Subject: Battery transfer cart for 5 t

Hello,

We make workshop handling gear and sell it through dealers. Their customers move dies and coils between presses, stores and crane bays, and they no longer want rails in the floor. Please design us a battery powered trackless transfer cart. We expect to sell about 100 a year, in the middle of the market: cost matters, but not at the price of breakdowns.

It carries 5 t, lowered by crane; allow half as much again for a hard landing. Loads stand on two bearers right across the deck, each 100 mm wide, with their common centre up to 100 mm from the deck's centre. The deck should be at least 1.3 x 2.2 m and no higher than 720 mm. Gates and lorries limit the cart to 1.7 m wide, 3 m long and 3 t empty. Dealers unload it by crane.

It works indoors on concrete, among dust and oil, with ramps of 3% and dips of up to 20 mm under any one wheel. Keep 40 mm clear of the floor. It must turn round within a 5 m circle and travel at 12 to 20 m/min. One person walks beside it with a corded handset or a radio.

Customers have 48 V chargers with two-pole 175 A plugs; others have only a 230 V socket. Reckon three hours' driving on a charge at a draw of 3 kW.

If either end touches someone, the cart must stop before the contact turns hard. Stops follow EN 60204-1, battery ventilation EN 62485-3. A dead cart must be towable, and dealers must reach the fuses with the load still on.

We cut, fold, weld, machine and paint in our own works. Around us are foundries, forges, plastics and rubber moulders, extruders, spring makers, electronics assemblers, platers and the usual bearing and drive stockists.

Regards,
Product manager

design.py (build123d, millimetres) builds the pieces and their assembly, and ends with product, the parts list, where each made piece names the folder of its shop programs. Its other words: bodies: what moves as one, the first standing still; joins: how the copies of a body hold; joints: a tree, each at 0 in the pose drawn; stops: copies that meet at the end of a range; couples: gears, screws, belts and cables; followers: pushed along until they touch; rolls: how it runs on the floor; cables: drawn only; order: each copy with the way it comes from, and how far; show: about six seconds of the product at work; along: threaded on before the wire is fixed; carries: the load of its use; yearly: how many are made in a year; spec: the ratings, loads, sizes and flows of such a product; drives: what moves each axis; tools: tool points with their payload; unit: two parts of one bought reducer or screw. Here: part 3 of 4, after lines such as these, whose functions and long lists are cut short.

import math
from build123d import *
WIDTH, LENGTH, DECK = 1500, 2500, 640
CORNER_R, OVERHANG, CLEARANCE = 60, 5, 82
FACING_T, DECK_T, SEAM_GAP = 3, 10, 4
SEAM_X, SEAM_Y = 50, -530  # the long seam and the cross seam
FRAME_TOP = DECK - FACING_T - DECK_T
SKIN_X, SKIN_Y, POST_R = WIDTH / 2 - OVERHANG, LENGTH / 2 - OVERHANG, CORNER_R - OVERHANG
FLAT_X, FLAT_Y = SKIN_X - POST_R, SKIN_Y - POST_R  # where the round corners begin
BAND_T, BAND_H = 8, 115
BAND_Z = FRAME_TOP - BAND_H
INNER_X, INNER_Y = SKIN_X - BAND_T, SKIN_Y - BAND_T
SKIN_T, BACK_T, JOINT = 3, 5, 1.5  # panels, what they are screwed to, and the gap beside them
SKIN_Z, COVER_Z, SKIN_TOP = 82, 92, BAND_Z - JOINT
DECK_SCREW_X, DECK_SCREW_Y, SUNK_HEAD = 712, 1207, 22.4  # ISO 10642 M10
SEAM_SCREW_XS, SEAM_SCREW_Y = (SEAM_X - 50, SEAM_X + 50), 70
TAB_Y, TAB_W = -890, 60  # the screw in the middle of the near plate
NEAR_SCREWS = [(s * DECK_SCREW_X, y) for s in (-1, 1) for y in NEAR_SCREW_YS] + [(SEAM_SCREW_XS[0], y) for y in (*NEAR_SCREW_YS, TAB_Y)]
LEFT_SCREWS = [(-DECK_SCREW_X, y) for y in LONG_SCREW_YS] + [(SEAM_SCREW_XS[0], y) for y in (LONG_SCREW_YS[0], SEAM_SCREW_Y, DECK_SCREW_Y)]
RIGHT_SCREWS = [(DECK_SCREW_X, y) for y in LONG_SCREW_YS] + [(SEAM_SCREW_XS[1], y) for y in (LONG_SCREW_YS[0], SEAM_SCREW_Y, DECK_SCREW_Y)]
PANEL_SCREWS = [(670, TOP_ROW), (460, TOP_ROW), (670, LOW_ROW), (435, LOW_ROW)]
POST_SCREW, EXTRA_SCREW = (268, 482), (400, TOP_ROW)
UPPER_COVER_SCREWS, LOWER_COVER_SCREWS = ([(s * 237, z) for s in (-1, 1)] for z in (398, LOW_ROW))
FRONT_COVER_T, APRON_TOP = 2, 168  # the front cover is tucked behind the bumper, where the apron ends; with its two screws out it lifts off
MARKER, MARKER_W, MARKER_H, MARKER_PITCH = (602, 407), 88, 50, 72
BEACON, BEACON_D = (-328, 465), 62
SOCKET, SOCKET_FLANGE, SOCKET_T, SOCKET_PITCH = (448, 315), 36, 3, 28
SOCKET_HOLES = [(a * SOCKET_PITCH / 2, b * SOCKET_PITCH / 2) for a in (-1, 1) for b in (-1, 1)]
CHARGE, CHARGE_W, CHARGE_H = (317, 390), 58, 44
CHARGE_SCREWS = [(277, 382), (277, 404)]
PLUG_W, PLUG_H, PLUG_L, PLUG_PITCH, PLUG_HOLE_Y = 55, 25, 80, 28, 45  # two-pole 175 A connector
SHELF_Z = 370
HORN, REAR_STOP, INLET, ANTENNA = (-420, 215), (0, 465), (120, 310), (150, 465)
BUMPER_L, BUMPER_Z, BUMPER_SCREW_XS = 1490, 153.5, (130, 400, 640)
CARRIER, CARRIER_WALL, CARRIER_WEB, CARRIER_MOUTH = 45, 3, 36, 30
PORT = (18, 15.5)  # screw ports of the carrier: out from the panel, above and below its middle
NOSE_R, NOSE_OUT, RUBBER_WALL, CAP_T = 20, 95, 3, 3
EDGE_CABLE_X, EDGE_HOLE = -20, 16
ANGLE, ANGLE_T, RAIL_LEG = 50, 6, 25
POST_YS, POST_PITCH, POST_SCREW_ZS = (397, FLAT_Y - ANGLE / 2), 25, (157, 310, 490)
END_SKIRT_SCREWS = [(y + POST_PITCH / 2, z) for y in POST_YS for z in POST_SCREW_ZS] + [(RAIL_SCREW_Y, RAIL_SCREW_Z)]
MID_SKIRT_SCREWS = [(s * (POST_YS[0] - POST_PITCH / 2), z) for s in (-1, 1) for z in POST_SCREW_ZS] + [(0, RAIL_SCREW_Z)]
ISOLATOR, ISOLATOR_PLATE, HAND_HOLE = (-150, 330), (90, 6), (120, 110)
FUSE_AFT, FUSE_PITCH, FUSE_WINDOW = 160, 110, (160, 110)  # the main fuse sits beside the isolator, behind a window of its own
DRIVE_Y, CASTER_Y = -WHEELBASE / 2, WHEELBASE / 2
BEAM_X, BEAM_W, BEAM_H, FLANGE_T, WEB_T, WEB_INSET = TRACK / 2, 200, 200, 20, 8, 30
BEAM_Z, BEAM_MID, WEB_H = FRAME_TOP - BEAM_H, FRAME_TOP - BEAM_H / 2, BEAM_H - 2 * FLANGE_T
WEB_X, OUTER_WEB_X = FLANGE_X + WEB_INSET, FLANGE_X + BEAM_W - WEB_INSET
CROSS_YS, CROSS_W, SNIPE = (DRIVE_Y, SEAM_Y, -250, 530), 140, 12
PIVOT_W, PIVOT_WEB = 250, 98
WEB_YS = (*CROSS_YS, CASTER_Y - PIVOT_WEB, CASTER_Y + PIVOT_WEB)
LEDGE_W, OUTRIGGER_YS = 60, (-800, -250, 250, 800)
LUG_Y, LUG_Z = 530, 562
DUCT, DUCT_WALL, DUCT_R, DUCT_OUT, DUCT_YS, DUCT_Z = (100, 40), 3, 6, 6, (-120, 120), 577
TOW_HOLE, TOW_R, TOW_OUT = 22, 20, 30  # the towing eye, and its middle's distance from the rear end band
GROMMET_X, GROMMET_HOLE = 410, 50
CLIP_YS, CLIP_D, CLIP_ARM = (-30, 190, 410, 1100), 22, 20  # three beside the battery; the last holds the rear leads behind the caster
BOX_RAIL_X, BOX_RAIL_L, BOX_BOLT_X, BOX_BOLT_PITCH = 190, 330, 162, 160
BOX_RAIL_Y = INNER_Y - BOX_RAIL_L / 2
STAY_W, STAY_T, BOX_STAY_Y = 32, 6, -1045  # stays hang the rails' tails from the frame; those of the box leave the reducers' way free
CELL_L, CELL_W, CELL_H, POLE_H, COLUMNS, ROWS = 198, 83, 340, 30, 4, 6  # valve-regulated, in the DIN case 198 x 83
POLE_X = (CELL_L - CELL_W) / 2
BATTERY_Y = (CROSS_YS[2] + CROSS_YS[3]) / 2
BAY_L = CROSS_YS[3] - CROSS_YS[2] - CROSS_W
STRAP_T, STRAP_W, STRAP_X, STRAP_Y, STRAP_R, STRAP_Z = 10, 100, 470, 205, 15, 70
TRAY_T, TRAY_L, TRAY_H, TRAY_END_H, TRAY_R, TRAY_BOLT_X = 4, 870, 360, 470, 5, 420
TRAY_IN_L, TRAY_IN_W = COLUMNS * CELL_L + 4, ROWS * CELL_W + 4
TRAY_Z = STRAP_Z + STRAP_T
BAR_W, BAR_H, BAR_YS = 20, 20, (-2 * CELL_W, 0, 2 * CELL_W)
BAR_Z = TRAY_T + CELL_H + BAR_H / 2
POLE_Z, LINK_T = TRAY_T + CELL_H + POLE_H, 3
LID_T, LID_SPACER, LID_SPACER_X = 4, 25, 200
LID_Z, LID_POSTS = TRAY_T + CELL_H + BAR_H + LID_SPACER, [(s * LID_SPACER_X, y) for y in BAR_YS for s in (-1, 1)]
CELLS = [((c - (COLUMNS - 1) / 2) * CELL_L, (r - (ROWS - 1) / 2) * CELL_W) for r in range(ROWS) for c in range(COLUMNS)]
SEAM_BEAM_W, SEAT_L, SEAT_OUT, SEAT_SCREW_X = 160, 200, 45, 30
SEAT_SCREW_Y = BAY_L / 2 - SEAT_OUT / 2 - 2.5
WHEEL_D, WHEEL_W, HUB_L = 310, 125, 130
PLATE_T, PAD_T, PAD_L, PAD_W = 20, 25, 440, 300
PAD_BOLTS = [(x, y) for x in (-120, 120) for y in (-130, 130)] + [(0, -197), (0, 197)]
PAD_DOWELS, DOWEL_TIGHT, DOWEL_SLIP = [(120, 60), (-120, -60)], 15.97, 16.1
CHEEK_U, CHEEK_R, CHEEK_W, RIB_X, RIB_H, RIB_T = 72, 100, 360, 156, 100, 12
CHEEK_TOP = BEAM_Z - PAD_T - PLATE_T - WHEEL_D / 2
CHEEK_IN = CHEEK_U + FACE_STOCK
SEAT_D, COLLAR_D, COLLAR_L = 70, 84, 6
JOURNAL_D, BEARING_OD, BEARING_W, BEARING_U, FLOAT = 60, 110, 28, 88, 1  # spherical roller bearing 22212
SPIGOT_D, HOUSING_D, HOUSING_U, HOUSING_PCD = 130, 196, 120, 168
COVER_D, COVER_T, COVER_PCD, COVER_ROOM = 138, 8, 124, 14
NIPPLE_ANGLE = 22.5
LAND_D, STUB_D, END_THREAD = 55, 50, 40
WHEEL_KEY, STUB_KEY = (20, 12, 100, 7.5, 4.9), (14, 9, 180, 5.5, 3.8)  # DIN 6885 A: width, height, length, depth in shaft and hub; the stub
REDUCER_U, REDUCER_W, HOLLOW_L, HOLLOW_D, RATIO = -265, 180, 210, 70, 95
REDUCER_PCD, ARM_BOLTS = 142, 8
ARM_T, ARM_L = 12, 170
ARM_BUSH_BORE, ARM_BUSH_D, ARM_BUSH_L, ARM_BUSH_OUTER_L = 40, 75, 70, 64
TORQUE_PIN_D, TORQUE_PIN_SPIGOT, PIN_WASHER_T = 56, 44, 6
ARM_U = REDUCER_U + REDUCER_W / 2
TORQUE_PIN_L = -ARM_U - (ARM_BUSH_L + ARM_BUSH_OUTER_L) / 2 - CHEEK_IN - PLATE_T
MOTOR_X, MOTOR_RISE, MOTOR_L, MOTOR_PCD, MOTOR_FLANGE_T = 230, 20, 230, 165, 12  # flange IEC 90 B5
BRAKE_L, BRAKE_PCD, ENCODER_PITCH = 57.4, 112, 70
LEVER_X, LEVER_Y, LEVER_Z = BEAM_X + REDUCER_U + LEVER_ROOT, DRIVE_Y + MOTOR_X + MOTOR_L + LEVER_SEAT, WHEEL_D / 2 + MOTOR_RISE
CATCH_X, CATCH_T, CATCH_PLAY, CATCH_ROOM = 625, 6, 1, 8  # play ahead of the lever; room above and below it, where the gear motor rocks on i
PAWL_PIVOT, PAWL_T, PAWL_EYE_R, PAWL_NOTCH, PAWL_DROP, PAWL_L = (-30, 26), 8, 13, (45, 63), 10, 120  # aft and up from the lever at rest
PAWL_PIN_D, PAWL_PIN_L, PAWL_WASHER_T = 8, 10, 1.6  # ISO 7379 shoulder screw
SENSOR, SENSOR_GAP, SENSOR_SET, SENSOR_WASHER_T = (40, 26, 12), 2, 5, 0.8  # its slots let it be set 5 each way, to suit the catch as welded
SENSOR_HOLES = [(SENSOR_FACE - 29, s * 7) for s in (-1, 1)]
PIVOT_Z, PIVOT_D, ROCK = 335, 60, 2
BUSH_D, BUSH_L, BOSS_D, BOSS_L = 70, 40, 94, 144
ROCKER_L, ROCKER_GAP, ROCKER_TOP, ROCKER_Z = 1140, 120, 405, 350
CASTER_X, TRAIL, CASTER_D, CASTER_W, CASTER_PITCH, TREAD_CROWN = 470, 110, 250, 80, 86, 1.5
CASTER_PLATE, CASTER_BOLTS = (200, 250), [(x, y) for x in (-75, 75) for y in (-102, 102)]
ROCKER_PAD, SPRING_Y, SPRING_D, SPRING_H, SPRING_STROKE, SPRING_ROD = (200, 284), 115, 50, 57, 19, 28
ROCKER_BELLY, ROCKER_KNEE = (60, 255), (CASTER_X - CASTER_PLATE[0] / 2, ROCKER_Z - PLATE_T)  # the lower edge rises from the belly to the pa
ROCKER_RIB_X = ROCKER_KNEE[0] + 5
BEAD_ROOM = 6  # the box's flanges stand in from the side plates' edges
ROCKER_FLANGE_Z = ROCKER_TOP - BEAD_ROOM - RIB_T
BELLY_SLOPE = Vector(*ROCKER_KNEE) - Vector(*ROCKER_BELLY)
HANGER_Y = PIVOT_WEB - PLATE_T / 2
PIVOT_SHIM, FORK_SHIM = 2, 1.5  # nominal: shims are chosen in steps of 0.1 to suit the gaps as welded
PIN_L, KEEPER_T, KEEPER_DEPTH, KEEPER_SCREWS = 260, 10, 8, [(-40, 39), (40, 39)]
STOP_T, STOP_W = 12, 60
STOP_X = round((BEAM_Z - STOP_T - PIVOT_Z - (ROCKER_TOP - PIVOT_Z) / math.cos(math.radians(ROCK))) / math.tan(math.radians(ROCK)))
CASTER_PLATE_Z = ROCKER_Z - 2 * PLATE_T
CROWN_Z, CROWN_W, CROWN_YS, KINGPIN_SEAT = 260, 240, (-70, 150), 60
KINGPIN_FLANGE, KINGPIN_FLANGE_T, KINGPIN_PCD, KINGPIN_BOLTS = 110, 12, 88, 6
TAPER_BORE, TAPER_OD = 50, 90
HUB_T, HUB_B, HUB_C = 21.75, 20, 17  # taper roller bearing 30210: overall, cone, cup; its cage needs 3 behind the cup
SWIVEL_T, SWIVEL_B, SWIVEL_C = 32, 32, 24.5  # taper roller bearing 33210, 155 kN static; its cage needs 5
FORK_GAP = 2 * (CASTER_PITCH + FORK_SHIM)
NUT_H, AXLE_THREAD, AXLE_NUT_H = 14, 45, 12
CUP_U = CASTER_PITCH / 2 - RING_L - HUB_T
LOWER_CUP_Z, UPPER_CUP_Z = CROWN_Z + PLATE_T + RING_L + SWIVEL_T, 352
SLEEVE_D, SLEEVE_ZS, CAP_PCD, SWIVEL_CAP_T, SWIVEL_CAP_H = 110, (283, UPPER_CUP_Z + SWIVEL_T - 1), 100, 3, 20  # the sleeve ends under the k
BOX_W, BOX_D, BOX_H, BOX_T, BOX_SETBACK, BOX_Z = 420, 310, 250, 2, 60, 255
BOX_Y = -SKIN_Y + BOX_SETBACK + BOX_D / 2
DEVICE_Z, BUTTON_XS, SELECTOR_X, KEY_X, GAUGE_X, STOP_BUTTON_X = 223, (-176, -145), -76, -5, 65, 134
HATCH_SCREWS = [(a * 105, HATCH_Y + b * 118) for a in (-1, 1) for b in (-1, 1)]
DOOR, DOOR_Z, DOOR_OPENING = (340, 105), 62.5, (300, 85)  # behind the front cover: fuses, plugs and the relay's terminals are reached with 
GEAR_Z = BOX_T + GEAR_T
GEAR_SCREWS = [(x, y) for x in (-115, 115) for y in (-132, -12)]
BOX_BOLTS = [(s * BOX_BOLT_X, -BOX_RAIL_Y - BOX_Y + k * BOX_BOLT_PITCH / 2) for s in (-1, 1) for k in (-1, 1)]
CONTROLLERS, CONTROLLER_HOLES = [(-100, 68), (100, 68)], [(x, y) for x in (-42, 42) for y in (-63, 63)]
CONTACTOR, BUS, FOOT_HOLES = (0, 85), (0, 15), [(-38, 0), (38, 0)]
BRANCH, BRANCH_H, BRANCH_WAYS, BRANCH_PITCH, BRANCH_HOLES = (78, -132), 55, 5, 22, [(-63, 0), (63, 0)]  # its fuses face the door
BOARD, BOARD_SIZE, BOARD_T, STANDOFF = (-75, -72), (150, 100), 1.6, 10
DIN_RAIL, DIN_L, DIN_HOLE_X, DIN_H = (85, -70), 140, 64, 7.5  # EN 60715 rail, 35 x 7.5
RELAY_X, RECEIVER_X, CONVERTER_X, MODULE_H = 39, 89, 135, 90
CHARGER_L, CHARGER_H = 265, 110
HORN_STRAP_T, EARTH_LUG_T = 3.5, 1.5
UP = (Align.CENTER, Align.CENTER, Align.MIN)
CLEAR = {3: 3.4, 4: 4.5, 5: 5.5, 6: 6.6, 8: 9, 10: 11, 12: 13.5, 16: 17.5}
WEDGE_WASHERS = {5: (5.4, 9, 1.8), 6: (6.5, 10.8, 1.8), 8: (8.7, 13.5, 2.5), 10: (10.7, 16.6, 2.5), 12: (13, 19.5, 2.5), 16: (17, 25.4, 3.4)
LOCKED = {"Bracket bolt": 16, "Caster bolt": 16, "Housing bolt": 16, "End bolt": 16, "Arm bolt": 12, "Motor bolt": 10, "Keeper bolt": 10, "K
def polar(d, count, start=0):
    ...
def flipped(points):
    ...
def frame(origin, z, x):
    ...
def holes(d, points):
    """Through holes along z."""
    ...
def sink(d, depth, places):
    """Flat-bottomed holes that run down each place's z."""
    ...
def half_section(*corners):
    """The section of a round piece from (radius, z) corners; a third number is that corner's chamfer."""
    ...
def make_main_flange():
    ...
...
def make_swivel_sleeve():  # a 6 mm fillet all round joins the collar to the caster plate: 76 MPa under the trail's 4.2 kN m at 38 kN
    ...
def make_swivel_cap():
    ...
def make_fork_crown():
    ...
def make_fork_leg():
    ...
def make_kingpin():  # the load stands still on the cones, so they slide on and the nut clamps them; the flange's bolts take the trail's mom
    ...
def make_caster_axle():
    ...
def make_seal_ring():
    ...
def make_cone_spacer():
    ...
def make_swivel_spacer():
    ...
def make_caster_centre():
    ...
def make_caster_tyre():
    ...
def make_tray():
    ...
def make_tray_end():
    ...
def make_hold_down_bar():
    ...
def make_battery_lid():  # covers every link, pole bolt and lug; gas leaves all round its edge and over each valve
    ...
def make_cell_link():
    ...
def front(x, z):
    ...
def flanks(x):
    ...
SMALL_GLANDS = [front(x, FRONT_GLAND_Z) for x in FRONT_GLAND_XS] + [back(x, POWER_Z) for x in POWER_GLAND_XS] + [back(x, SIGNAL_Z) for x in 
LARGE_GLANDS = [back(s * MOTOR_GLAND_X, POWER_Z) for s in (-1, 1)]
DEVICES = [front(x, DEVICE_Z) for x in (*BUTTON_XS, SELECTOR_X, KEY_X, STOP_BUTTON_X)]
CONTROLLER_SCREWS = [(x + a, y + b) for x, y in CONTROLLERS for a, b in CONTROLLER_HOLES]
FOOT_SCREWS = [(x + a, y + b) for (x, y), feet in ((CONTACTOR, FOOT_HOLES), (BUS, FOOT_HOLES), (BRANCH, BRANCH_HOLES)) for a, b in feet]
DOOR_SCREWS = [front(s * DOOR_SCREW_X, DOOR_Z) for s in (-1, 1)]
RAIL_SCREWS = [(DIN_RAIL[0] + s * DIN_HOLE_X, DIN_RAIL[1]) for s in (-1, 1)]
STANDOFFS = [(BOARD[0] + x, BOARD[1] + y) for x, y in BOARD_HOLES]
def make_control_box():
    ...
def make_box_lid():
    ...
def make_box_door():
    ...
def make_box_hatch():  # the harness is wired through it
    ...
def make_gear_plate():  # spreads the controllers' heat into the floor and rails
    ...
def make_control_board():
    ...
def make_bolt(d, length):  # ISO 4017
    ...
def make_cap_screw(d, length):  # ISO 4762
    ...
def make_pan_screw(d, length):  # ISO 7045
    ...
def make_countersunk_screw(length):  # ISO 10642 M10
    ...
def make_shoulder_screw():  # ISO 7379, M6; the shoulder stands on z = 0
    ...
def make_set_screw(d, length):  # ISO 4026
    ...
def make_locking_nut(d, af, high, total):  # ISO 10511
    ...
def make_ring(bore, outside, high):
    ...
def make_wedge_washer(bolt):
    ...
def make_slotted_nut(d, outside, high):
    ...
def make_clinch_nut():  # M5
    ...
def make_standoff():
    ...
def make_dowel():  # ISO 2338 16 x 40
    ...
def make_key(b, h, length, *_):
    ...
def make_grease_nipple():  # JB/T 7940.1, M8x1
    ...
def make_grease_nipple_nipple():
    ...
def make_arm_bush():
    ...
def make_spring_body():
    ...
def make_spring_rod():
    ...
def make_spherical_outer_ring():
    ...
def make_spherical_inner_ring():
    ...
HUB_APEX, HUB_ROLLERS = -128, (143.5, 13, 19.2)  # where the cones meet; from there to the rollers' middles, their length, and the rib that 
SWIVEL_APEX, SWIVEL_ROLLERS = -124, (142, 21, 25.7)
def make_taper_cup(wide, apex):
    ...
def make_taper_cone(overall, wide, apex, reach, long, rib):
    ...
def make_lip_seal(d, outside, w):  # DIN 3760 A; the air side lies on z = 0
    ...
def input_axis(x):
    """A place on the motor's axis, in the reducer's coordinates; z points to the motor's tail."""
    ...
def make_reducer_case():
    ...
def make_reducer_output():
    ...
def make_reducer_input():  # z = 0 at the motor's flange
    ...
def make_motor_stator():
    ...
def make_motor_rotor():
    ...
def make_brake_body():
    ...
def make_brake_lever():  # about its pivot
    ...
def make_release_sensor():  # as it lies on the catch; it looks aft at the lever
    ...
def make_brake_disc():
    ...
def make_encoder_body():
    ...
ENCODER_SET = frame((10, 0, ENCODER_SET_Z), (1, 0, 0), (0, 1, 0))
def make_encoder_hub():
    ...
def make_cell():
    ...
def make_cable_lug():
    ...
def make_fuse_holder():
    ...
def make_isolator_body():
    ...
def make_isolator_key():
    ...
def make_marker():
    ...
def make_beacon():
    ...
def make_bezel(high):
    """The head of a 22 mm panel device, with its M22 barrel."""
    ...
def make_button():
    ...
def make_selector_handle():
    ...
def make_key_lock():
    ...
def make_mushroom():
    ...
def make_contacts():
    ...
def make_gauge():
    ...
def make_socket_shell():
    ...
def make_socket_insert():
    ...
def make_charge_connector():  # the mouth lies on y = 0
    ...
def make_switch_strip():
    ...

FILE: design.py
def make_clip():  # the screw passes at the origin, the cables along y
    r = CLIP_D / 2 + 2
    with BuildPart() as clip:
        with BuildSketch(Plane.XZ):
            with Locations((-CLIP_ARM, r)):
                Circle(r)
            Polygon((-CLIP_ARM, 0), (8, 0), (8, 2), (-CLIP_ARM, 2), align=None)
            with Locations((-CLIP_ARM, r)):
                Circle(CLIP_D / 2, mode=Mode.SUBTRACT)
        extrude(amount=7.5, both=True)
        holes(6.4, [(0, 0)])
    return clip.part


def make_horn():  # its screw passes at the origin
    with BuildPart() as horn:
        with BuildSketch(), Locations((0, 35)):
            SlotCenterToCenter(70, 22, rotation=90)
        extrude(amount=HORN_STRAP_T)
        with Locations((0, 75, HORN_STRAP_T)):
            Cylinder(45, 14, align=UP)
            Cylinder(26, 36, align=UP)
        holes(CLEAR[5], [(0, 0)])
    return horn.part


def make_antenna():  # outside the steel, and lower than the bumper
    with BuildPart() as antenna:
        revolve(half_section((0, -14), (8, -14), (8, 0), (35, 0), (33, 30, 8), (0, 30)), Axis.Z)
    return antenna.part


def make_controller():
    with BuildPart() as controller:
        Box(100, 140, 6, align=UP)
        with BuildSketch():
            RectangleRounded(98, 110, 6)
        extrude(amount=48)
        with Locations(*[(x, 15, 48) for x in (-20, 0, 20)], (-22, -18, 48), (22, -18, 48)):
            Cylinder(7, 10, align=UP)  # U, V, W, B- and B+
        with Locations((0, -47, 48)):
            Box(50, 12, 8, align=UP)  # signal socket
        holes(CLEAR[5], CONTROLLER_HOLES)
    return controller.part


def make_contactor():
    with BuildPart() as contactor:
        Box(90, 30, 6, align=UP)
        Cylinder(22, 40, align=UP)
        with Locations((0, 0, 40)):
            Box(46, 56, 22, align=UP)
        with Locations((-12, 14, 62), (12, -14, 62)):
            Cylinder(6, 12, align=UP)  # studs
        holes(CLEAR[5], FOOT_HOLES)
    return contactor.part


def make_bus_block():
    with BuildPart() as block:
        Box(90, 30, 6, align=UP)
        with Locations((-15, 0), (15, 0)):
            Box(28, 56, 44, align=UP)  # minus, and the plus behind the key switch
        holes(CLEAR[5], FOOT_HOLES)
    return block.part


def make_branch_fuses():
    with BuildPart() as block:
        Box(140, 30, 6, align=UP)
        Box(BRANCH_WAYS * BRANCH_PITCH, 30, BRANCH_H, align=UP)
        with BuildSketch(Plane.XZ.offset(15)), Locations((0, 31)), GridLocations(BRANCH_PITCH, 0, BRANCH_WAYS, 1):
            RectangleRounded(16, 42, 2)  # a lid over each fuse
        extrude(amount=1.5)
        holes(CLEAR[5], BRANCH_HOLES)
    return block.part


def make_din_rail():
    with BuildPart() as rail:
        with BuildSketch(Plane.YZ):
            half = [(13.5, 0), (13.5, DIN_H - 1), (17.5, DIN_H - 1), (17.5, DIN_H), (12.5, DIN_H), (12.5, 1)]
            Polygon(*half, *flipped(half)[::-1], align=None)
        extrude(amount=DIN_L / 2, both=True)
        holes(CLEAR[4], polar(2 * DIN_HOLE_X, 2))
    return rail.part


def make_module(width):
    """A housing that clips on the rail, with a terminal step at each end."""
    half = [(14, 3.5), (45, 3.5), (45, MODULE_H - 25), (28, MODULE_H - 25), (28, MODULE_H)]
    with BuildPart() as module:
        with BuildSketch(Plane.YZ):
            Polygon(*half, *flipped(half)[::-1], align=None)
            with Locations((0, DIN_H - 1.1)):
                Rectangle(35.2, 1.1, align=(Align.CENTER, Align.MIN), mode=Mode.SUBTRACT)
                Rectangle(34, 4, align=(Align.CENTER, Align.MAX), mode=Mode.SUBTRACT)
        extrude(amount=width / 2, both=True)
    return module.part


def make_charger():  # as it stands on the rails of an end; the inlet faces -y
    y = -INNER_Y + 5
    with BuildPart() as charger:
        with Locations((0, y)):
            Box(2 * BOX_RAIL_X, CHARGER_L, CHARGER_H - 25, align=(Align.CENTER, Align.MIN, Align.MIN))
        with Locations((0, y + CHARGER_L / 2, CHARGER_H - 25)), GridLocations(24, 0, 16, 1):
            Box(5, CHARGER_L, 25, align=UP)  # fins
        with Locations((INLET[0], y, INLET[1] - BOX_Z)):
            Box(33, 40, 25, mode=Mode.SUBTRACT)  # IEC 60320 C20 inlet
        sink(8, 16, [Pos(x, y + BOX_Y) * Rot(180, 0, 0) for x, y in BOX_BOLTS])
    return charger.part


def make_cargo():
    with BuildPart() as wheel:
        with BuildSketch(Plane.XZ):
            with BuildLine():
                FilletPolyline((0, 0), (WHEEL_D / 2, 0), (WHEEL_D / 2, 120), (110, 120), radius=8)
                Polyline((110, 120), (106, 108), (74, 108))
                RadiusArc((74, 108), (0, 164), -77)
                Line((0, 164), (0, 0))
            make_face()
        revolve(axis=Axis.Z)
    return wheel.part


# ================================================================ places: right before left, front before rear
X, Y, Z = Vector(1, 0, 0), Vector(0, 1, 0), Vector(0, 0, 1)
HANDS, FLIP, UNDER = (1, -1), Rot(0, 180, 0), Rot(180, 0, 0)
TURNS = [Location(), Rot(0, 0, 180)]
FRONT, REAR = FACES = [t * frame((0, -SKIN_Y, 0), -Y, X) for t in TURNS]  # x across, y up, z out of the skin
SIDES = [t * frame((SKIN_X, 0, 0), X, Y) for t in TURNS]
SKIN = Pos(0, 0, -SKIN_T)
BUMPERS = [t * frame((0, -SKIN_Y, BUMPER_Z), -X, -Y) for t in TURNS]
BUMPER_ENDS = [b * turn * Pos(0, 0, BUMPER_L / 2 - CAP_T) for b in BUMPERS for turn in (Location(), UNDER)]
DRIVES = [frame((s * BEAM_X, DRIVE_Y, WHEEL_D / 2), s * X, s * Y) for s in HANDS]
HOUSINGS = [d * turn for d in DRIVES for turn in (Location(), FLIP)]
REDUCERS = [frame((s * (BEAM_X + REDUCER_U), DRIVE_Y, WHEEL_D / 2), X, Y) for s in HANDS]
MOTORS = [r * input_axis(MOTOR_X) for r in REDUCERS]
BRAKES = [m * Pos(0, 0, MOTOR_L) for m in MOTORS]
ENCODERS = [b * Pos(0, 0, BRAKE_L) for b in BRAKES]
PADS = [Pos(s * BEAM_X, DRIVE_Y, BEAM_Z - PAD_T) for s in HANDS]
TORQUE_PINS = [d * Pos(0, ARM_L, -CHEEK_IN - PLATE_T) * FLIP for d in DRIVES]
JOURNALS = [d * Pos(0, 0, u) for d in DRIVES for u in (BEARING_U + BEARING_W / 2, -BEARING_U - BEARING_W / 2 - FLOAT)]
PIVOT = frame((0, CASTER_Y, PIVOT_Z), Y, -X)
CASTERS = [Pos(s * CASTER_X, CASTER_Y, 0) for s in HANDS]
AXLES = [c * frame((0, TRAIL, CASTER_D / 2), X, Y) for c in CASTERS]
HUBS = [a * Pos(0, 0, s * CASTER_PITCH / 2) for a in AXLES for s in HANDS]
HUB_ENDS = [h * turn for h in HUBS for turn in (Location(), FLIP)]
SPRINGS = [c * Pos(0, SPRING_Y, ROCKER_Z) for c in CASTERS]
LEVERS = [Pos(s * LEVER_X, LEVER_Y, LEVER_Z) * turn for s, turn in zip(HANDS, (Location(), FLIP))]
CATCHES = [frame((s * (CATCH_X + CATCH_T / 2), LEVER_Y, LEVER_Z), X, Y) for s in HANDS]  # the plate's middle; z points right on both sides
PAWLS = [c * Pos(*PAWL_PIVOT, s * (CATCH_T / 2 + PAWL_WASHER_T + PAWL_T / 2) - PAWL_T / 2) for s, c in zip(HANDS, CATCHES)]
PAWL_PINS = [c * Pos(*PAWL_PIVOT, s * CATCH_T / 2) * turn for s, c, turn in zip(HANDS, CATCHES, (Location(), UNDER))]
SENSORS = [c * turn * Pos(0, 0, (CATCH_T + SENSOR[2]) / 2) for c, turn in zip(CATCHES, (UNDER, Location()))]
SWIVEL_BEARINGS = [c * p for c in CASTERS for p in (Pos(0, 0, LOWER_CUP_Z) * FLIP, Pos(0, 0, UPPER_CUP_Z))]
BATTERY = Pos(0, BATTERY_Y, TRAY_Z)
END_POLE_X = CELLS[-1][0] + POLE_X
END_POLES = [BATTERY * Pos(END_POLE_X, CELLS[k][1], POLE_Z) * turn for k, turn in zip((0, -1), TURNS)]  # plus, minus
SEAM = Pos(SEAM_X, BATTERY_Y, FRAME_TOP)
BOX = Pos(0, BOX_Y, BOX_Z)
GEAR = BOX * Pos(0, 0, GEAR_Z)
BUTTONS, SELECTOR, KEY_SWITCH = [BOX * p for p in DEVICES[:2]], BOX * DEVICES[2], BOX * DEVICES[3]
STOP_BUTTONS = [BOX * DEVICES[4], REAR * Pos(*REAR_STOP)]
GAUGE = BOX * front(GAUGE_X, DEVICE_Z)
ISOLATOR_AT = frame((OUTER_WEB_X + 15, *ISOLATOR), X, Y)
FUSE_AT = ISOLATOR_AT * Pos(FUSE_AFT, 0, ISOLATOR_PLATE[1])
MARKERS = [f * Pos(s * MARKER[0], MARKER[1]) for f in FACES for s in HANDS]
CLIPS = [frame((s * WEB_X, y, BEAM_MID + CLIP_ARM), -s * X, Z) for s in HANDS for y in CLIP_YS]
HORN_AT = frame((HORN[0], -INNER_Y, HORN[1]), Y, -X)
EARTH_AT = TURNS[1] * HORN_AT  # on a patch that is masked from the paint
PLUG_HOLES = [Pos(CHARGE[0] + s * PLUG_PITCH / 2, -SKIN_Y + SKIN_T + PLUG_HOLE_Y, SHELF_Z) for s in HANDS]


def on(places, points, z=0):
    return [p * Pos(x, y, z) for p in places for x, y in points]


def raised(places, z):
    return on(places, [(0, 0)], z)


def behind(places, wall):
    return [p * Pos(0, 0, -wall) * FLIP for p in places]


AT = {
    "Main flange": [Pos(s * BEAM_X, 0, z) for s in HANDS for z in (BEAM_Z, FRAME_TOP - FLANGE_T)],
    "Main web": [frame((x, 0, BEAM_MID), X, Y) for x in (WEB_X, OUTER_WEB_X - WEB_T, -WEB_X - WEB_T, -OUTER_WEB_X)],
    "Cross flange": [Pos(0, y, BEAM_Z) for y in CROSS_YS] + [Pos(0, y, FRAME_TOP - FLANGE_T) for y in CROSS_YS if y != SEAM_Y],
    "Seam flange": [Pos(0, SEAM_Y, FRAME_TOP - FLANGE_T)],
    "Deck tab": [Pos(SEAM_SCREW_XS[0], TAB_Y, FRAME_TOP - FLANGE_T)],
    "Vent duct": [frame((s * BEAM_X, y, DUCT_Z), X, Y) for s in HANDS for y in DUCT_YS],
    "Pivot flange": [Pos(0, CASTER_Y, z) for z in (BEAM_Z, FRAME_TOP - FLANGE_T)],
    "Cross web": [frame((0, y + WEB_T / 2, BEAM_MID), -Y, X) for y in WEB_YS],

    "Outrigger": [t * frame((OUTER_WEB_X, y + WEB_T / 2, 0), -Y, X) for t in TURNS for y in OUTRIGGER_YS],
    "Lifting lug": [t * frame((OUTER_WEB_X, s * LUG_Y + PLATE_T / 2, 0), -Y, X) for t in TURNS for s in HANDS],
    "Lifting boss": on(SIDES, [(s * LUG_Y, LUG_Z) for s in HANDS]),
    "End band": [f * Pos(0, BAND_Z + BAND_H / 2, -BAND_T) for f in FACES],
    "Tow lug": [frame((0, SKIN_Y + TOW_OUT, FRAME_TOP - 7 - PLATE_T), Z, -X)],  # level with the end ledge; the 7 leave room for the weld
    "Side band": [f * Pos(0, BAND_Z + BAND_H / 2, -BAND_T) for f in SIDES],
    "End ledge": [Pos(0, -s * DECK_SCREW_Y, FRAME_TOP - FLANGE_T) for s in HANDS],
    "Side ledge": [Pos(INNER_X - LEDGE_W / 2, 0, FRAME_TOP - FLANGE_T), Pos(LEDGE_W / 2 - INNER_X, 0, FRAME_TOP) * FLIP],
    "Corner post": [Pos(x * FLAT_X, y * FLAT_Y, CLEARANCE) * Rot(0, 0, 90 * k) for k, (x, y) in enumerate(((1, -1), (1, 1), (-1, 1), (-1, -1)))],
    "End frame": raised(FACES, -BAND_T),
    "Side post": [t * frame((SKIN_X - SKIN_T, s * y - ANGLE / 2, SKIN_Z + ANGLE), Z, Y) for t in TURNS for y in POST_YS for s in HANDS],
    "Side rail": [t * frame((SKIN_X - SKIN_T, 0, SKIN_Z), Y, -X) for t in TURNS],
    "End rail": [t * frame((0, -INNER_Y, SKIN_Z), X, Y) for t in TURNS],
    "Box rail": [t * frame((s * BOX_RAIL_X, -BOX_RAIL_Y, BOX_Z), -s * Y, -s * X) for t in TURNS for s in HANDS],
    "Box stay": [frame((s * BOX_RAIL_X, BOX_STAY_Y + s * STAY_T / 2, BOX_Z), -s * Y, s * X) for s in HANDS],
    "Charger stay": [frame((x, CASTER_Y + PIVOT_W / 2 - STAY_W, BEAM_Z), X, Y) for x in (BOX_RAIL_X, -BOX_RAIL_X - STAY_T)],
    "Isolator plate": [ISOLATOR_AT],
    "Release catch": raised(CATCHES, -CATCH_T / 2),
    "Release pawl": PAWLS,
    "Pawl washer": PAWL_PINS,
    "Pawl screw": PAWL_PINS,
    "Release sensor": SENSORS,
    "Sensor screw": on(SENSORS, SENSOR_HOLES, SENSOR[2] / 2),
    "Sensor washer": behind(on(SENSORS, SENSOR_HOLES), SENSOR[2] / 2 + CATCH_T),
    "Sensor nut": behind(on(SENSORS, SENSOR_HOLES), SENSOR[2] / 2 + CATCH_T + SENSOR_WASHER_T),
    "Drive pad": PADS,
    "Pivot hanger": [PIVOT * Pos(0, 0, z) for z in (-HANGER_Y - PLATE_T, HANGER_Y)],
    "Rocker stop": [Pos(s * (STOP_X - STOP_W / 2), CASTER_Y, BEAM_Z - STOP_T) for s in HANDS],
    "Battery strap": [Pos(0, BATTERY_Y - s * STRAP_Y, STRAP_Z) for s in HANDS],
    "Seam seat": [SEAM * t * Pos(0, -BAY_L / 2, -FLANGE_T - PLATE_T) for t in TURNS],
    "Seam beam": [SEAM * Pos(0, 0, -FLANGE_T)],
    "Seam rib": [SEAM * frame((s * 25 - WEB_T / 2, 0, -FLANGE_T - 40), X, Y) for s in HANDS],
    "Seam screw": on([SEAM], [(s * SEAT_SCREW_X, k * SEAT_SCREW_Y) for s in HANDS for k in HANDS]),
    **{f"{part} plate": [Pos(0, 0, FRAME_TOP)] for part in ("Near", "Left", "Right")},
    **{f"{part} facing": [Pos(0, 0, DECK - FACING_T)] for part in ("Near", "Left", "Right")},
    "Deck screw": on([Location()], NEAR_SCREWS + LEFT_SCREWS + RIGHT_SCREWS, DECK - FACING_T),
    "Cargo": [Pos(-300, 1030, DECK)],
    "Left panel": [FRONT * SKIN],
    "Right panel": [FRONT * SKIN],
    "Front cover": [FRONT * SKIN],
    "Front apron": [FRONT * SKIN],
    "Rear panel": [REAR * SKIN, REAR * FLIP],
    "Rear cover": [REAR * SKIN],
    "End skirt": [s * p for s in SIDES for p in (SKIN, FLIP)],
    "Isolator skirt": [SIDES[0] * SKIN],
    "Vent skirt": [SIDES[1] * SKIN],
    "Panel screw": on(FACES, PANEL_SCREWS + flipped(PANEL_SCREWS) + LOWER_COVER_SCREWS + [POST_SCREW]) + on([FRONT], [EXTRA_SCREW]) + on([REAR], flipped([POST_SCREW]) + UPPER_COVER_SCREWS),
    "Front cover screw": on([FRONT], UPPER_COVER_SCREWS, FRONT_COVER_T - SKIN_T),
    "Skirt screw": on(SIDES, END_SKIRT_SCREWS + flipped(END_SKIRT_SCREWS) + MID_SKIRT_SCREWS),
    "Bumper carrier": BUMPERS,
    "Bumper rubber": BUMPERS,
    "Switch strip": BUMPERS,
    "Bumper cap": BUMPER_ENDS,
    "Bumper plug": BUMPER_ENDS,
    "Bumper screw": on(FACES, [(s * x, BUMPER_Z) for x in BUMPER_SCREW_XS for s in HANDS], CARRIER_WALL),
    "Bumper cap screw": on(BUMPER_ENDS, [(PORT[0], s * PORT[1]) for s in HANDS], CAP_T),
    "Marker lamp": MARKERS,
    "Marker screw": on(MARKERS, polar(MARKER_PITCH, 2), 6),
    "Beacon": [FRONT * Pos(*BEACON)],
    "Handset socket": [FRONT * Pos(*SOCKET)],
    "Handset insert": [FRONT * Pos(*SOCKET)],
    "Socket screw": on([FRONT * Pos(*SOCKET)], SOCKET_HOLES, SOCKET_T),
    "Charge bracket": [Pos(0, -INNER_Y, SHELF_Z)],
    "Charge connector": [Pos(CHARGE[0], -SKIN_Y + SKIN_T, SHELF_Z)],
    "Connector screw": raised(PLUG_HOLES, PLUG_H),
    "Connector nut": behind(PLUG_HOLES, BACK_T),
    "Bracket screw": on([FRONT], CHARGE_SCREWS),
    "Bracket top": raised(PADS, -PLATE_T),
    "Bracket cheek": raised(HOUSINGS, CHEEK_IN),
    "Bracket rib": [d * frame((s * RIB_X, CHEEK_TOP - RIB_H / 2, 0), s * X, -s * Z) for d in DRIVES for s in HANDS],
    "Bracket dowel": on(PADS, PAD_DOWELS, -PLATE_T),
    "Bracket bolt": behind(on(PADS, PAD_BOLTS), PLATE_T),
    "Wheel centre": DRIVES,
    "Drive tyre": DRIVES,
    "Drive shaft": DRIVES,
    "Wheel key": [d * frame((0, SEAT_D / 2 - WHEEL_KEY[3], 0), Y, Z) for d in DRIVES],
    "Reducer key": [d * frame((0, STUB_D / 2 - STUB_KEY[3], REDUCER_U), Y, Z) for d in DRIVES],
    "Wheel spacer": raised(DRIVES, HUB_L / 2),
    "Bearing housing": HOUSINGS,
    "Housing bolt": on(HOUSINGS, polar(HOUSING_PCD, 4, 45), HOUSING_U),
    "Housing seal": raised(HOUSINGS, CHEEK_U + 1),
    "Housing nipple": [h * Rot(0, 0, NIPPLE_ANGLE) * frame((HOUSING_D / 2, 0, BEARING_U + BEARING_W / 2), X, Y) for h in HOUSINGS],
    "Wheel bearing outer ring": JOURNALS,
    "Wheel bearing inner ring": JOURNALS,
    "Shaft nut": [h * Pos(0, 0, BEARING_U + BEARING_W + k % 2 * FLOAT) for k, h in enumerate(HOUSINGS)],
    "Outer cover": raised(HOUSINGS[::2], HOUSING_U),
    "Inner cover": raised(HOUSINGS[1::2], HOUSING_U),
    "Cover seal": [h * Pos(0, 0, HOUSING_U + COVER_ROOM + 11) * FLIP for h in HOUSINGS[1::2]],
    "Cover screw": on(HOUSINGS, polar(COVER_PCD, 4), HOUSING_U + COVER_T),
    "End washer": raised(HOUSINGS[1::2], HOLLOW_L / 2 - REDUCER_U),
    "End bolt": raised(HOUSINGS[1::2], HOLLOW_L / 2 - REDUCER_U + 8),
    "Torque arm": raised(DRIVES, ARM_U),
    "Arm boss": [d * Pos(0, ARM_L, ARM_U) * FLIP for d in DRIVES],
    "Arm bolt": on(DRIVES, polar(REDUCER_PCD, ARM_BOLTS, 22.5), ARM_U + ARM_T),
    "Arm bush": raised(TORQUE_PINS, TORQUE_PIN_L),
    "Torque pin": TORQUE_PINS,
    "Pin washer": raised(TORQUE_PINS, TORQUE_PIN_L + ARM_BUSH_L),
    "Pin nut": raised(TORQUE_PINS, TORQUE_PIN_L + ARM_BUSH_L + PIN_WASHER_T),
    "Reducer case": REDUCERS,
    "Reducer output": REDUCERS,
    "Reducer input": MOTORS,
    "Motor stator": MOTORS,
    "Motor rotor": MOTORS,
    "Motor bolt": on(MOTORS, polar(MOTOR_PCD, 4, 45), MOTOR_FLANGE_T),
    "Brake body": BRAKES,
    "Brake disc": BRAKES,
    "Brake lever": LEVERS,
    "Brake screw": on(BRAKES, polar(BRAKE_PCD, 3, 30), BRAKE_L),
    "Encoder body": ENCODERS,
    "Encoder hub": raised(ENCODERS, 2),
    "Encoder set screw": [e * Pos(0, 0, 2) * ENCODER_SET for e in ENCODERS],
    "Encoder screw": on(ENCODERS, polar(ENCODER_PITCH, 2), 3),
    "Rocker plate": [PIVOT * Pos(0, 0, z) for z in (-ROCKER_GAP / 2 - PLATE_T, ROCKER_GAP / 2)],
    "Rocker boss": [PIVOT],
    "Rocker rib": [frame((s * ROCKER_RIB_X, CASTER_Y, ROCKER_Z), s * X, s * Y) for s in HANDS],
    "Rocker flange": [Pos(0, CASTER_Y, ROCKER_FLANGE_Z)],
    "Rocker belly": [Pos(0, CASTER_Y) * t * Pos(ROCKER_KNEE[0], 0, ROCKER_KNEE[1] + BEAD_ROOM) * Rot(0, -X.get_angle(BELLY_SLOPE), 0) for t in TURNS],
    "Rocker pad": raised(CASTERS, ROCKER_Z - PLATE_T),
    "Rocker bush": raised([PIVOT * FLIP, PIVOT], BOSS_L / 2),
    "Pivot shim": raised([PIVOT * FLIP, PIVOT], HANGER_Y - PIVOT_SHIM),
    "Rocker spring body": SPRINGS,
    "Rocker spring rod": SPRINGS,
    "Rocker pin": [PIVOT],
    "Pin nipple": [p * Rot(0, 0, 90) for p in raised([PIVOT * FLIP, PIVOT], PIN_L / 2)],
    "Keeper": raised([PIVOT], HANGER_Y + PLATE_T),
    "Keeper bolt": on([PIVOT], KEEPER_SCREWS, HANGER_Y + PLATE_T + KEEPER_T),
    "Caster plate": raised(CASTERS, CASTER_PLATE_Z),
    "Caster bolt": on(CASTERS, CASTER_BOLTS, ROCKER_Z),
    "Swivel sleeve": CASTERS,
    "Swivel cup": SWIVEL_BEARINGS,
    "Swivel cone": SWIVEL_BEARINGS,
    "Swivel spacer": raised(CASTERS, (LOWER_CUP_Z + UPPER_CUP_Z) / 2),
    "Swivel seal": raised(CASTERS, SLEEVE_ZS[0] + 0.5),
    "Swivel cap": raised(CASTERS, SLEEVE_ZS[1]),
    "Swivel cap screw": on(CASTERS, polar(CAP_PCD, 4, 45), SLEEVE_ZS[1] + SWIVEL_CAP_T),
    "Fork crown": raised(CASTERS, CROWN_Z),
    "Fork leg": [a * Pos(0, 0, u) for a in AXLES for u in (FORK_GAP / 2, -FORK_GAP / 2 - PLATE_T)],
    "Kingpin": CASTERS,
    "Kingpin bolt": behind(on(CASTERS, polar(KINGPIN_PCD, KINGPIN_BOLTS), CROWN_Z), KINGPIN_FLANGE_T),
    "Kingpin nut": raised(CASTERS, UPPER_CUP_Z + SWIVEL_T),
    "Seal ring": [p for k in (0, 1) for p in (CASTERS[k] * Pos(0, 0, CROWN_Z + PLATE_T), *behind(HUB_ENDS[4 * k:4 * k + 4], -CASTER_PITCH / 2))],
    "Fork shim": [a * turn * Pos(0, 0, CASTER_PITCH) for a in AXLES for turn in (Location(), FLIP)],
    "Caster axle": behind(AXLES, 0),
    "Axle nut": behind(AXLES, FORK_GAP / 2 + PLATE_T),
    "Cone spacer": HUBS,
    "Caster centre": HUBS,
    "Caster tyre": HUBS,
    "Hub cup": raised(HUB_ENDS, CUP_U),
    "Hub cone": raised(HUB_ENDS, CUP_U),
    "Hub seal": behind(HUB_ENDS, 0.5 - CASTER_W / 2),
    "Tray": [BATTERY],
    "Tray end": [BATTERY * frame((s * TRAY_IN_L / 2, 0, 0), s * X, s * Y) for s in HANDS],
    "Tray bolt": on([BATTERY], [(s * TRAY_BOLT_X, k * STRAP_Y) for s in HANDS for k in HANDS], TRAY_T),
    "Cell": on([BATTERY], CELLS, TRAY_T),
    "Hold-down bar": [BATTERY * frame((0, y, BAR_Z), X, Y) for y in BAR_YS],
    "Bar bolt": [BATTERY * frame((s * (TRAY_IN_L / 2 + TRAY_T), y, BAR_Z), s * X, Y) for s in HANDS for y in BAR_YS],
    "Cell link": [BATTERY * Pos(x + CELL_L / 2, y, POLE_Z) for x, y in CELLS if x < CELLS[-1][0]]
    + [BATTERY * Pos((-1) ** (r + 1) * END_POLE_X, (r + 1 - ROWS / 2) * CELL_W, POLE_Z) * Rot(0, 0, 90) for r in range(ROWS - 1)],
    "Cable lug": END_POLES,
    "Pole bolt": on([BATTERY], [(x + s * POLE_X, y) for x, y in CELLS for s in HANDS], POLE_Z + LINK_T),
    "Lid spacer": on([BATTERY], LID_POSTS, LID_Z - LID_SPACER),
    "Battery lid": raised([BATTERY], LID_Z),
    "Battery lid screw": on([BATTERY], LID_POSTS, LID_Z + LID_T),
    "Fuse holder": [FUSE_AT],
    "Fuse screw": on([FUSE_AT], polar(FUSE_PITCH, 2), 6),
    "Isolator body": [ISOLATOR_AT],
    "Isolator key": [ISOLATOR_AT],
    "Control box": [BOX],
    "Box lid": [BOX],
    "Lid nut": behind([BOX * p for p in flanks(BOX_W / 2 - BOX_T)], BOX_T),
    "Lid screw": [BOX * p for p in flanks(BOX_W / 2)],
    "Box door": [BOX * front(0, DOOR_Z)],
    "Door nut": behind([BOX * p for p in DOOR_SCREWS], BOX_T),
    "Door screw": raised([BOX * p for p in DOOR_SCREWS], BOX_T),
    "Box hatch": raised([BOX], BOX_H),
    "Hatch nut": behind(on([BOX], HATCH_SCREWS, BOX_H), BOX_T),
    "Hatch screw": on([BOX], HATCH_SCREWS, BOX_H + BOX_T),
    "Gear plate": raised([BOX], BOX_T),
    "Gear plate screw": behind(on([BOX], GEAR_SCREWS), 0),
    "Box bolt": behind(on([t * BOX for t in TURNS], BOX_BOLTS), ANGLE_T),
    "Motor controller": on([GEAR], CONTROLLERS[::-1]),
    "Contactor": on([GEAR], [CONTACTOR]),
    "Bus block": on([GEAR], [BUS]),
    "Branch fuses": on([GEAR], [BRANCH]),
    "Foot screw": on([GEAR], CONTROLLER_SCREWS + FOOT_SCREWS, 6),
    "Top-hat rail": on([GEAR], [DIN_RAIL]),
    "Rail screw": on([GEAR], RAIL_SCREWS, 1),
    "Safety relay": on([GEAR], [(RELAY_X, DIN_RAIL[1])]),
    "Radio receiver": on([GEAR], [(RECEIVER_X, DIN_RAIL[1])]),
    "Converter": on([GEAR], [(CONVERTER_X, DIN_RAIL[1])]),
    "Standoff": on([GEAR], STANDOFFS),
    "Control board": on([GEAR], [BOARD], STANDOFF),
    "Board screw": on([GEAR], STANDOFFS, STANDOFF + BOARD_T),
    **{f"Push button {part}": BUTTONS for part in ("bezel", "cap", "contacts")},
    **{f"Selector {part}": [SELECTOR] for part in ("bezel", "handle", "contacts")},
    **{f"Key switch {part}": [KEY_SWITCH] for part in ("bezel", "lock", "contacts")},
    **{f"Emergency stop {part}": STOP_BUTTONS for part in ("bezel", "head", "contacts")},
    "Panel nut": behind([BOX * p for p in DEVICES], BOX_T) + behind([STOP_BUTTONS[1], FRONT * Pos(*BEACON)], SKIN_T) + raised([ISOLATOR_AT], ISOLATOR_PLATE[1]),
    "Charge gauge": [GAUGE],
    "Gauge nut": behind([GAUGE], BOX_T),
    "Small gland": [BOX * p for p in SMALL_GLANDS],
    "Small lock nut": behind([BOX * p for p in SMALL_GLANDS], BOX_T),
    "Large gland": [BOX * p for p in LARGE_GLANDS],
    "Large lock nut": behind([BOX * p for p in LARGE_GLANDS], BOX_T),
    "Charger": [TURNS[1] * Pos(0, 0, BOX_Z)],
    "Horn": [HORN_AT],
    "Horn screw": raised([HORN_AT], HORN_STRAP_T),
    "Earth lug": [EARTH_AT],
    "Earth screw": raised([EARTH_AT], EARTH_LUG_T),
    "Antenna": [REAR * Pos(*ANTENNA)],
    "Antenna nut": behind([REAR * Pos(*ANTENNA)], SKIN_T),
    "Grommet": [frame((s * GROMMET_X, y + k * WEB_T / 2, BEAM_MID), k * Y, X) for s in HANDS for y, k in zip(WEB_YS[1:], (-1, -1, -1, -1, 1))],
    "Edge grommet": behind(on(FACES, [(EDGE_CABLE_X, BUMPER_Z)]), BAND_T),
    "Cable clip": CLIPS,
    "Clip screw": raised(CLIPS, 2),
}
for bolt, size in LOCKED.items():  # a washer pair takes the seat, and the head stands on it
    AT[f"{bolt} washer"], AT[bolt] = AT[bolt], raised(AT[bolt], WEDGE_WASHERS[size][2])


def copies(name, piece):
    return [place * piece for place in AT[name]]


if __name__ == "__main__":
    assembly = Compound(children=[
        *copies("Main flange", make_main_flange()),  # Main flange
        *copies("Main web", make_main_web()),  # Main web
        *copies("Cross flange", make_cross_flange()),  # Cross flange
        *copies("Seam flange", make_seam_flange()),  # Seam flange
        *copies("Deck tab", make_deck_tab()),  # Deck tab
        *copies("Vent duct", make_vent_duct()),  # Vent duct
        *copies("Pivot flange", make_pivot_flange()),  # Pivot flange
        *copies("Cross web", make_cross_web()),  # Cross web
        *copies("Outrigger", make_outrigger()),  # Outrigger
        *copies("Lifting lug", make_lifting_lug()),  # Lifting lug
        *copies("Lifting boss", make_lifting_boss()),  # Lifting boss
        *copies("End band", make_end_band()),  # End band
        *copies("Tow lug", make_tow_lug()),  # Tow lug
        *copies("Side band", make_side_band()),  # Side band
        *copies("End ledge", make_end_ledge()),  # End ledge
        *copies("Side ledge", make_side_ledge()),  # Side ledge
        *copies("Corner post", make_corner_post()),  # Corner post
        *copies("End frame", make_end_frame()),  # End frame
        *copies("Side post", make_side_post()),  # Side post
        *copies("Side rail", make_side_rail()),  # Side rail
        *copies("End rail", make_end_rail()),  # End rail
        *copies("Box rail", make_box_rail()),  # Box rail
        *copies("Box stay", make_box_stay()),  # Box stay
        *copies("Charger stay", make_charger_stay()),  # Charger stay
        *copies("Isolator plate", make_isolator_plate()),  # Isolator plate
        *copies("Release catch", make_release_catch()),  # Release catch
        *copies("Release pawl", make_release_pawl()),  # Release pawl
        *copies("Pawl washer", make_ring(8.4, 16, PAWL_WASHER_T)),  # Pawl washer
        *copies("Pawl screw", make_shoulder_screw()),  # Pawl screw
        *copies("Release sensor", make_release_sensor()),  # Release sensor
        *copies("Sensor screw", make_pan_screw(4, 25)),  # Sensor screw
        *copies("Sensor washer", make_ring(4.3, 9, SENSOR_WASHER_T)),  # Sensor washer
        *copies("Sensor nut", make_locking_nut(4, 7, 3.2, 5)),  # Sensor nut
        *copies("Drive pad", make_drive_pad()),  # Drive pad
        *copies("Pivot hanger", make_pivot_hanger()),  # Pivot hanger
        *copies("Rocker stop", make_rocker_stop()),  # Rocker stop
        *copies("Battery strap", make_battery_strap()),  # Battery strap
        *copies("Seam seat", make_seam_seat()),  # Seam seat
        *copies("Seam beam", make_seam_beam()),  # Seam beam
        *copies("Seam rib", make_seam_rib()),  # Seam rib
        *copies("Seam screw", make_countersunk_screw(35)),  # Seam screw
        *copies("Near plate", make_near_plate()),  # Near plate
        *copies("Left plate", make_left_plate()),  # Left plate
        *copies("Right plate", make_right_plate()),  # Right plate
        *copies("Near facing", make_near_facing()),  # Near facing
        *copies("Left facing", make_left_facing()),  # Left facing
        *copies("Right facing", make_right_facing()),  # Right facing
        *copies("Deck screw", make_countersunk_screw(25)),  # Deck screw
        *copies("Cargo", make_cargo()),  # Cargo
        *copies("Left panel", make_left_panel()),  # Left panel
        *copies("Right panel", make_right_panel()),  # Right panel
        *copies("Front cover", make_front_cover()),  # Front cover
        *copies("Front apron", make_front_apron()),  # Front apron
        *copies("Front cover screw", make_pan_screw(5, 8)),  # Front cover screw
        *copies("Rear panel", make_rear_panel()),  # Rear panel
        *copies("Rear cover", make_rear_cover()),  # Rear cover
        *copies("End skirt", make_end_skirt()),  # End skirt
        *copies("Isolator skirt", make_isolator_skirt()),  # Isolator skirt
        *copies("Vent skirt", make_vent_skirt()),  # Vent skirt
        *copies("Panel screw", make_pan_screw(5, 8)),  # Panel screw
        *copies("Skirt screw", make_pan_screw(6, 10)),  # Skirt screw
        *copies("Bumper carrier", make_bumper_carrier()),  # Bumper carrier
        *copies("Bumper rubber", make_bumper_rubber()),  # Bumper rubber
        *copies("Switch strip", make_switch_strip()),  # Switch strip
        *copies("Bumper cap", make_bumper_cap()),  # Bumper cap
        *copies("Bumper plug", make_bumper_plug()),  # Bumper plug
        *copies("Bumper screw", make_pan_screw(5, 12)),  # Bumper screw
        *copies("Bumper cap screw", make_pan_screw(4, 12)),  # Bumper cap screw
        *copies("Marker lamp", make_marker()),  # Marker lamp
        *copies("Marker screw", make_pan_screw(3, 10)),  # Marker screw
        *copies("Beacon", make_beacon()),  # Beacon
        *copies("Handset socket", make_socket_shell()),  # Handset socket
        *copies("Handset insert", make_socket_insert()),  # Handset insert
        *copies("Socket screw", make_pan_screw(3, 8)),  # Socket screw
        *copies("Charge bracket", make_charge_bracket()),  # Charge bracket
        *copies("Charge connector", make_charge_connector()),  # Charge connector
        *copies("Connector screw", make_cap_screw(6, 40)),  # Connector screw

        *copies("Connector nut", make_locking_nut(6, 10, 5.2, 7)),  # Connector nut
        *copies("Bracket screw", make_pan_screw(4, 12)),  # Bracket screw
        *copies("Bracket top", make_bracket_top()),  # Bracket top
        *copies("Bracket cheek", make_bracket_cheek()),  # Bracket cheek
        *copies("Bracket rib", make_bracket_rib()),  # Bracket rib
        *copies("Bracket dowel", make_dowel()),  # Bracket dowel
        *copies("Bracket bolt", make_bolt(16, 45)),  # Bracket bolt
        *copies("Bracket bolt washer", make_wedge_washer("Bracket bolt")),  # Bracket bolt washer
        *copies("Wheel centre", make_wheel_centre()),  # Wheel centre
        *copies("Drive tyre", make_drive_tyre()),  # Drive tyre
        *copies("Drive shaft", make_drive_shaft()),  # Drive shaft
        *copies("Wheel key", make_key(*WHEEL_KEY)),  # Wheel key
        *copies("Reducer key", make_key(*STUB_KEY)),  # Reducer key
        *copies("Wheel spacer", make_wheel_spacer()),  # Wheel spacer
        *copies("Bearing housing", make_bearing_housing()),  # Bearing housing
        *copies("Housing bolt", make_cap_screw(16, 50)),  # Housing bolt
        *copies("Housing bolt washer", make_wedge_washer("Housing bolt")),  # Housing bolt washer
        *copies("Housing seal", make_lip_seal(70, 90, 10)),  # Housing seal
        *copies("Housing nipple", make_grease_nipple()),  # Housing nipple
        *copies("Wheel bearing outer ring", make_spherical_outer_ring()),  # Wheel bearing outer ring
        *copies("Wheel bearing inner ring", make_spherical_inner_ring()),  # Wheel bearing inner ring
        *copies("Shaft nut", make_slotted_nut(60, 80, NUT_H)),  # Shaft nut
        *copies("Outer cover", make_outer_cover()),  # Outer cover
        *copies("Inner cover", make_inner_cover()),  # Inner cover
        *copies("Cover seal", make_lip_seal(LAND_D, 72, 8)),  # Cover seal
        *copies("Cover screw", make_cap_screw(6, 20)),  # Cover screw
        *copies("End washer", make_end_washer()),  # End washer
        *copies("End bolt", make_bolt(16, 40)),  # End bolt
        *copies("End bolt washer", make_wedge_washer("End bolt")),  # End bolt washer
        *copies("Torque arm", make_torque_arm()),  # Torque arm
        *copies("Arm boss", make_arm_boss()),  # Arm boss
        *copies("Arm bolt", make_bolt(12, 30)),  # Arm bolt
        *copies("Arm bolt washer", make_wedge_washer("Arm bolt")),  # Arm bolt washer
        *copies("Arm bush", make_arm_bush()),  # Arm bush
        *copies("Torque pin", make_torque_pin()),  # Torque pin
        *copies("Pin washer", make_ring(17, 45, PIN_WASHER_T)),  # Pin washer
        *copies("Pin nut", make_locking_nut(16, 24, 14.8, 19.6)),  # Pin nut
        *copies("Reducer case", make_reducer_case()),  # Reducer case
        *copies("Reducer output", make_reducer_output()),  # Reducer output
        *copies("Reducer input", make_reducer_input()),  # Reducer input
        *copies("Motor stator", make_motor_stator()),  # Motor stator
        *copies("Motor rotor", make_motor_rotor()),  # Motor rotor
        *copies("Motor bolt", make_bolt(10, 25)),  # Motor bolt
        *copies("Motor bolt washer", make_wedge_washer("Motor bolt")),  # Motor bolt washer
        *copies("Brake body", make_brake_body()),  # Brake body
        *copies("Brake disc", make_brake_disc()),  # Brake disc
        *copies("Brake lever", make_brake_lever()),  # Brake lever
        *copies("Brake screw", make_cap_screw(6, 70)),  # Brake screw
        *copies("Brake screw washer", make_wedge_washer("Brake screw")),  # Brake screw washer
        *copies("Encoder body", make_encoder_body()),  # Encoder body
        *copies("Encoder hub", make_encoder_hub()),  # Encoder hub
        *copies("Encoder set screw", make_set_screw(4, 4)),  # Encoder set screw
        *copies("Encoder screw", make_pan_screw(4, 10)),  # Encoder screw
        *copies("Rocker plate", make_rocker_plate()),  # Rocker plate
        *copies("Rocker boss", make_rocker_boss()),  # Rocker boss
        *copies("Rocker rib", make_rocker_rib()),  # Rocker rib
        *copies("Rocker flange", make_rocker_flange()),  # Rocker flange
        *copies("Rocker belly", make_rocker_belly()),  # Rocker belly
        *copies("Rocker pad", make_rocker_pad()),  # Rocker pad
        *copies("Rocker bush", make_rocker_bush()),  # Rocker bush
        *copies("Pivot shim", make_ring(PIVOT_D + 0.1, 75, PIVOT_SHIM)),  # Pivot shim
        *copies("Rocker spring body", make_spring_body()),  # Rocker spring body
        *copies("Rocker spring rod", make_spring_rod()),  # Rocker spring rod
        *copies("Rocker pin", make_rocker_pin()),  # Rocker pin
        *copies("Pin nipple", make_grease_nipple_nipple()),  # Pin nipple
        *copies("Keeper", make_keeper()),  # Keeper
        *copies("Keeper bolt", make_bolt(10, 25)),  # Keeper bolt
        *copies("Keeper bolt washer", make_wedge_washer("Keeper bolt")),  # Keeper bolt washer
        *copies("Caster plate", make_caster_plate()),  # Caster plate
        *copies("Caster bolt", make_bolt(16, 40)),  # Caster bolt
        *copies("Caster bolt washer", make_wedge_washer("Caster bolt")),  # Caster bolt washer
        *copies("Swivel sleeve", make_swivel_sleeve()),  # Swivel sleeve
        *copies("Swivel cup", make_taper_cup(SWIVEL_C, SWIVEL_APEX)),  # Swivel cup
        *copies("Swivel cone", make_taper_cone(SWIVEL_T, SWIVEL_B, SWIVEL_APEX, *SWIVEL_ROLLERS)),  # Swivel cone
        *copies("Swivel spacer", make_swivel_spacer()),  # Swivel spacer
        *copies("Swivel seal", make_lip_seal(70, 90, 10)),  # Swivel seal
        *copies("Swivel cap", make_swivel_cap()),  # Swivel cap
        *copies("Swivel cap screw", make_cap_screw(5, 12)),  # Swivel cap screw
        *copies("Fork crown", make_fork_crown()),  # Fork crown
        *copies("Fork leg", make_fork_leg()),  # Fork leg
        *copies("Kingpin", make_kingpin()),  # Kingpin
        *copies("Kingpin bolt", make_bolt(10, 30)),  # Kingpin bolt
        *copies("Kingpin bolt washer", make_wedge_washer("Kingpin bolt")),  # Kingpin bolt washer
        *copies("Kingpin nut", make_slotted_nut(50, 70, NUT_H)),  # Kingpin nut
        *copies("Seal ring", make_seal_ring()),  # Seal ring
        *copies("Fork shim", make_ring(TAPER_BORE + 0.1, 62, FORK_SHIM)),  # Fork shim
        *copies("Caster axle", make_caster_axle()),  # Caster axle
        *copies("Axle nut", make_slotted_nut(AXLE_THREAD, 65, AXLE_NUT_H)),  # Axle nut
        *copies("Cone spacer", make_cone_spacer()),  # Cone spacer
        *copies("Caster centre", make_caster_centre()),  # Caster centre
        *copies("Caster tyre", make_caster_tyre()),  # Caster tyre
        *copies("Hub cup", make_taper_cup(HUB_C, HUB_APEX)),  # Hub cup
        *copies("Hub cone", make_taper_cone(HUB_T, HUB_B, HUB_APEX, *HUB_ROLLERS)),  # Hub cone
        *copies("Hub seal", make_lip_seal(70, 90, 10)),  # Hub seal
        *copies("Tray", make_tray()),  # Tray
        *copies("Tray end", make_tray_end()),  # Tray end
        *copies("Tray bolt", make_bolt(10, 16)),  # Tray bolt
        *copies("Cell", make_cell()),  # Cell
        *copies("Hold-down bar", make_hold_down_bar()),  # Hold-down bar
        *copies("Bar bolt", make_bolt(8, 25)),  # Bar bolt
        *copies("Cell link", make_cell_link()),  # Cell link
        *copies("Cable lug", make_cable_lug()),  # Cable lug
        *copies("Pole bolt", make_bolt(10, 20)),  # Pole bolt
        *copies("Lid spacer", make_ring(6.4, 12, LID_SPACER)),  # Lid spacer
        *copies("Battery lid", make_battery_lid()),  # Battery lid
        *copies("Battery lid screw", make_pan_screw(6, 45)),  # Battery lid screw
        *copies("Fuse holder", make_fuse_holder()),  # Fuse holder
        *copies("Fuse screw", make_pan_screw(4, 10)),  # Fuse screw
        *copies("Isolator body", make_isolator_body()),  # Isolator body
        *copies("Isolator key", make_isolator_key()),  # Isolator key
        *copies("Control box", make_control_box()),  # Control box
        *copies("Box lid", make_box_lid()),  # Box lid
        *copies("Lid nut", make_clinch_nut()),  # Lid nut
        *copies("Lid screw", make_pan_screw(5, 8)),  # Lid screw
        *copies("Box door", make_box_door()),  # Box door
        *copies("Door nut", make_clinch_nut()),  # Door nut
        *copies("Door screw", make_pan_screw(5, 8)),  # Door screw
        *copies("Box hatch", make_box_hatch()),  # Box hatch
        *copies("Hatch nut", make_clinch_nut()),  # Hatch nut
        *copies("Hatch screw", make_pan_screw(5, 8)),  # Hatch screw
        *copies("Gear plate", make_gear_plate()),  # Gear plate
        *copies("Gear plate screw", make_pan_screw(4, 12)),  # Gear plate screw
        *copies("Box bolt", make_bolt(8, 20)),  # Box bolt
        *copies("Box bolt washer", make_wedge_washer("Box bolt")),  # Box bolt washer
        *copies("Motor controller", make_controller()),  # Motor controller
        *copies("Contactor", make_contactor()),  # Contactor
        *copies("Bus block", make_bus_block()),  # Bus block
        *copies("Branch fuses", make_branch_fuses()),  # Branch fuses
        *copies("Foot screw", make_pan_screw(5, 16)),  # Foot screw
        *copies("Top-hat rail", make_din_rail()),  # Top-hat rail
        *copies("Rail screw", make_pan_screw(4, 10)),  # Rail screw
        *copies("Safety relay", make_module(45)),  # Safety relay
        *copies("Radio receiver", make_module(52)),  # Radio receiver
        *copies("Converter", make_module(36)),  # Converter
        *copies("Standoff", make_standoff()),  # Standoff
        *copies("Control board", make_control_board()),  # Control board
        *copies("Board screw", make_pan_screw(3, 6)),  # Board screw
        *copies("Push button bezel", make_bezel(11)),  # Push button bezel
        *copies("Push button cap", make_button()),  # Push button cap
        *copies("Push button contacts", make_contacts()),  # Push button contacts
        *copies("Selector bezel", make_bezel(9)),  # Selector bezel
        *copies("Selector handle", make_selector_handle()),  # Selector handle
        *copies("Selector contacts", make_contacts()),  # Selector contacts
        *copies("Key switch bezel", make_bezel(9)),  # Key switch bezel
        *copies("Key switch lock", make_key_lock()),  # Key switch lock
        *copies("Key switch contacts", make_contacts()),  # Key switch contacts
        *copies("Emergency stop bezel", make_bezel(11)),  # Emergency stop bezel
        *copies("Emergency stop head", make_mushroom()),  # Emergency stop head
        *copies("Emergency stop contacts", make_contacts()),  # Emergency stop contacts
        *copies("Panel nut", make_slotted_nut(22, 28, 3.5)),  # Panel nut
        *copies("Charge gauge", make_gauge()),  # Charge gauge
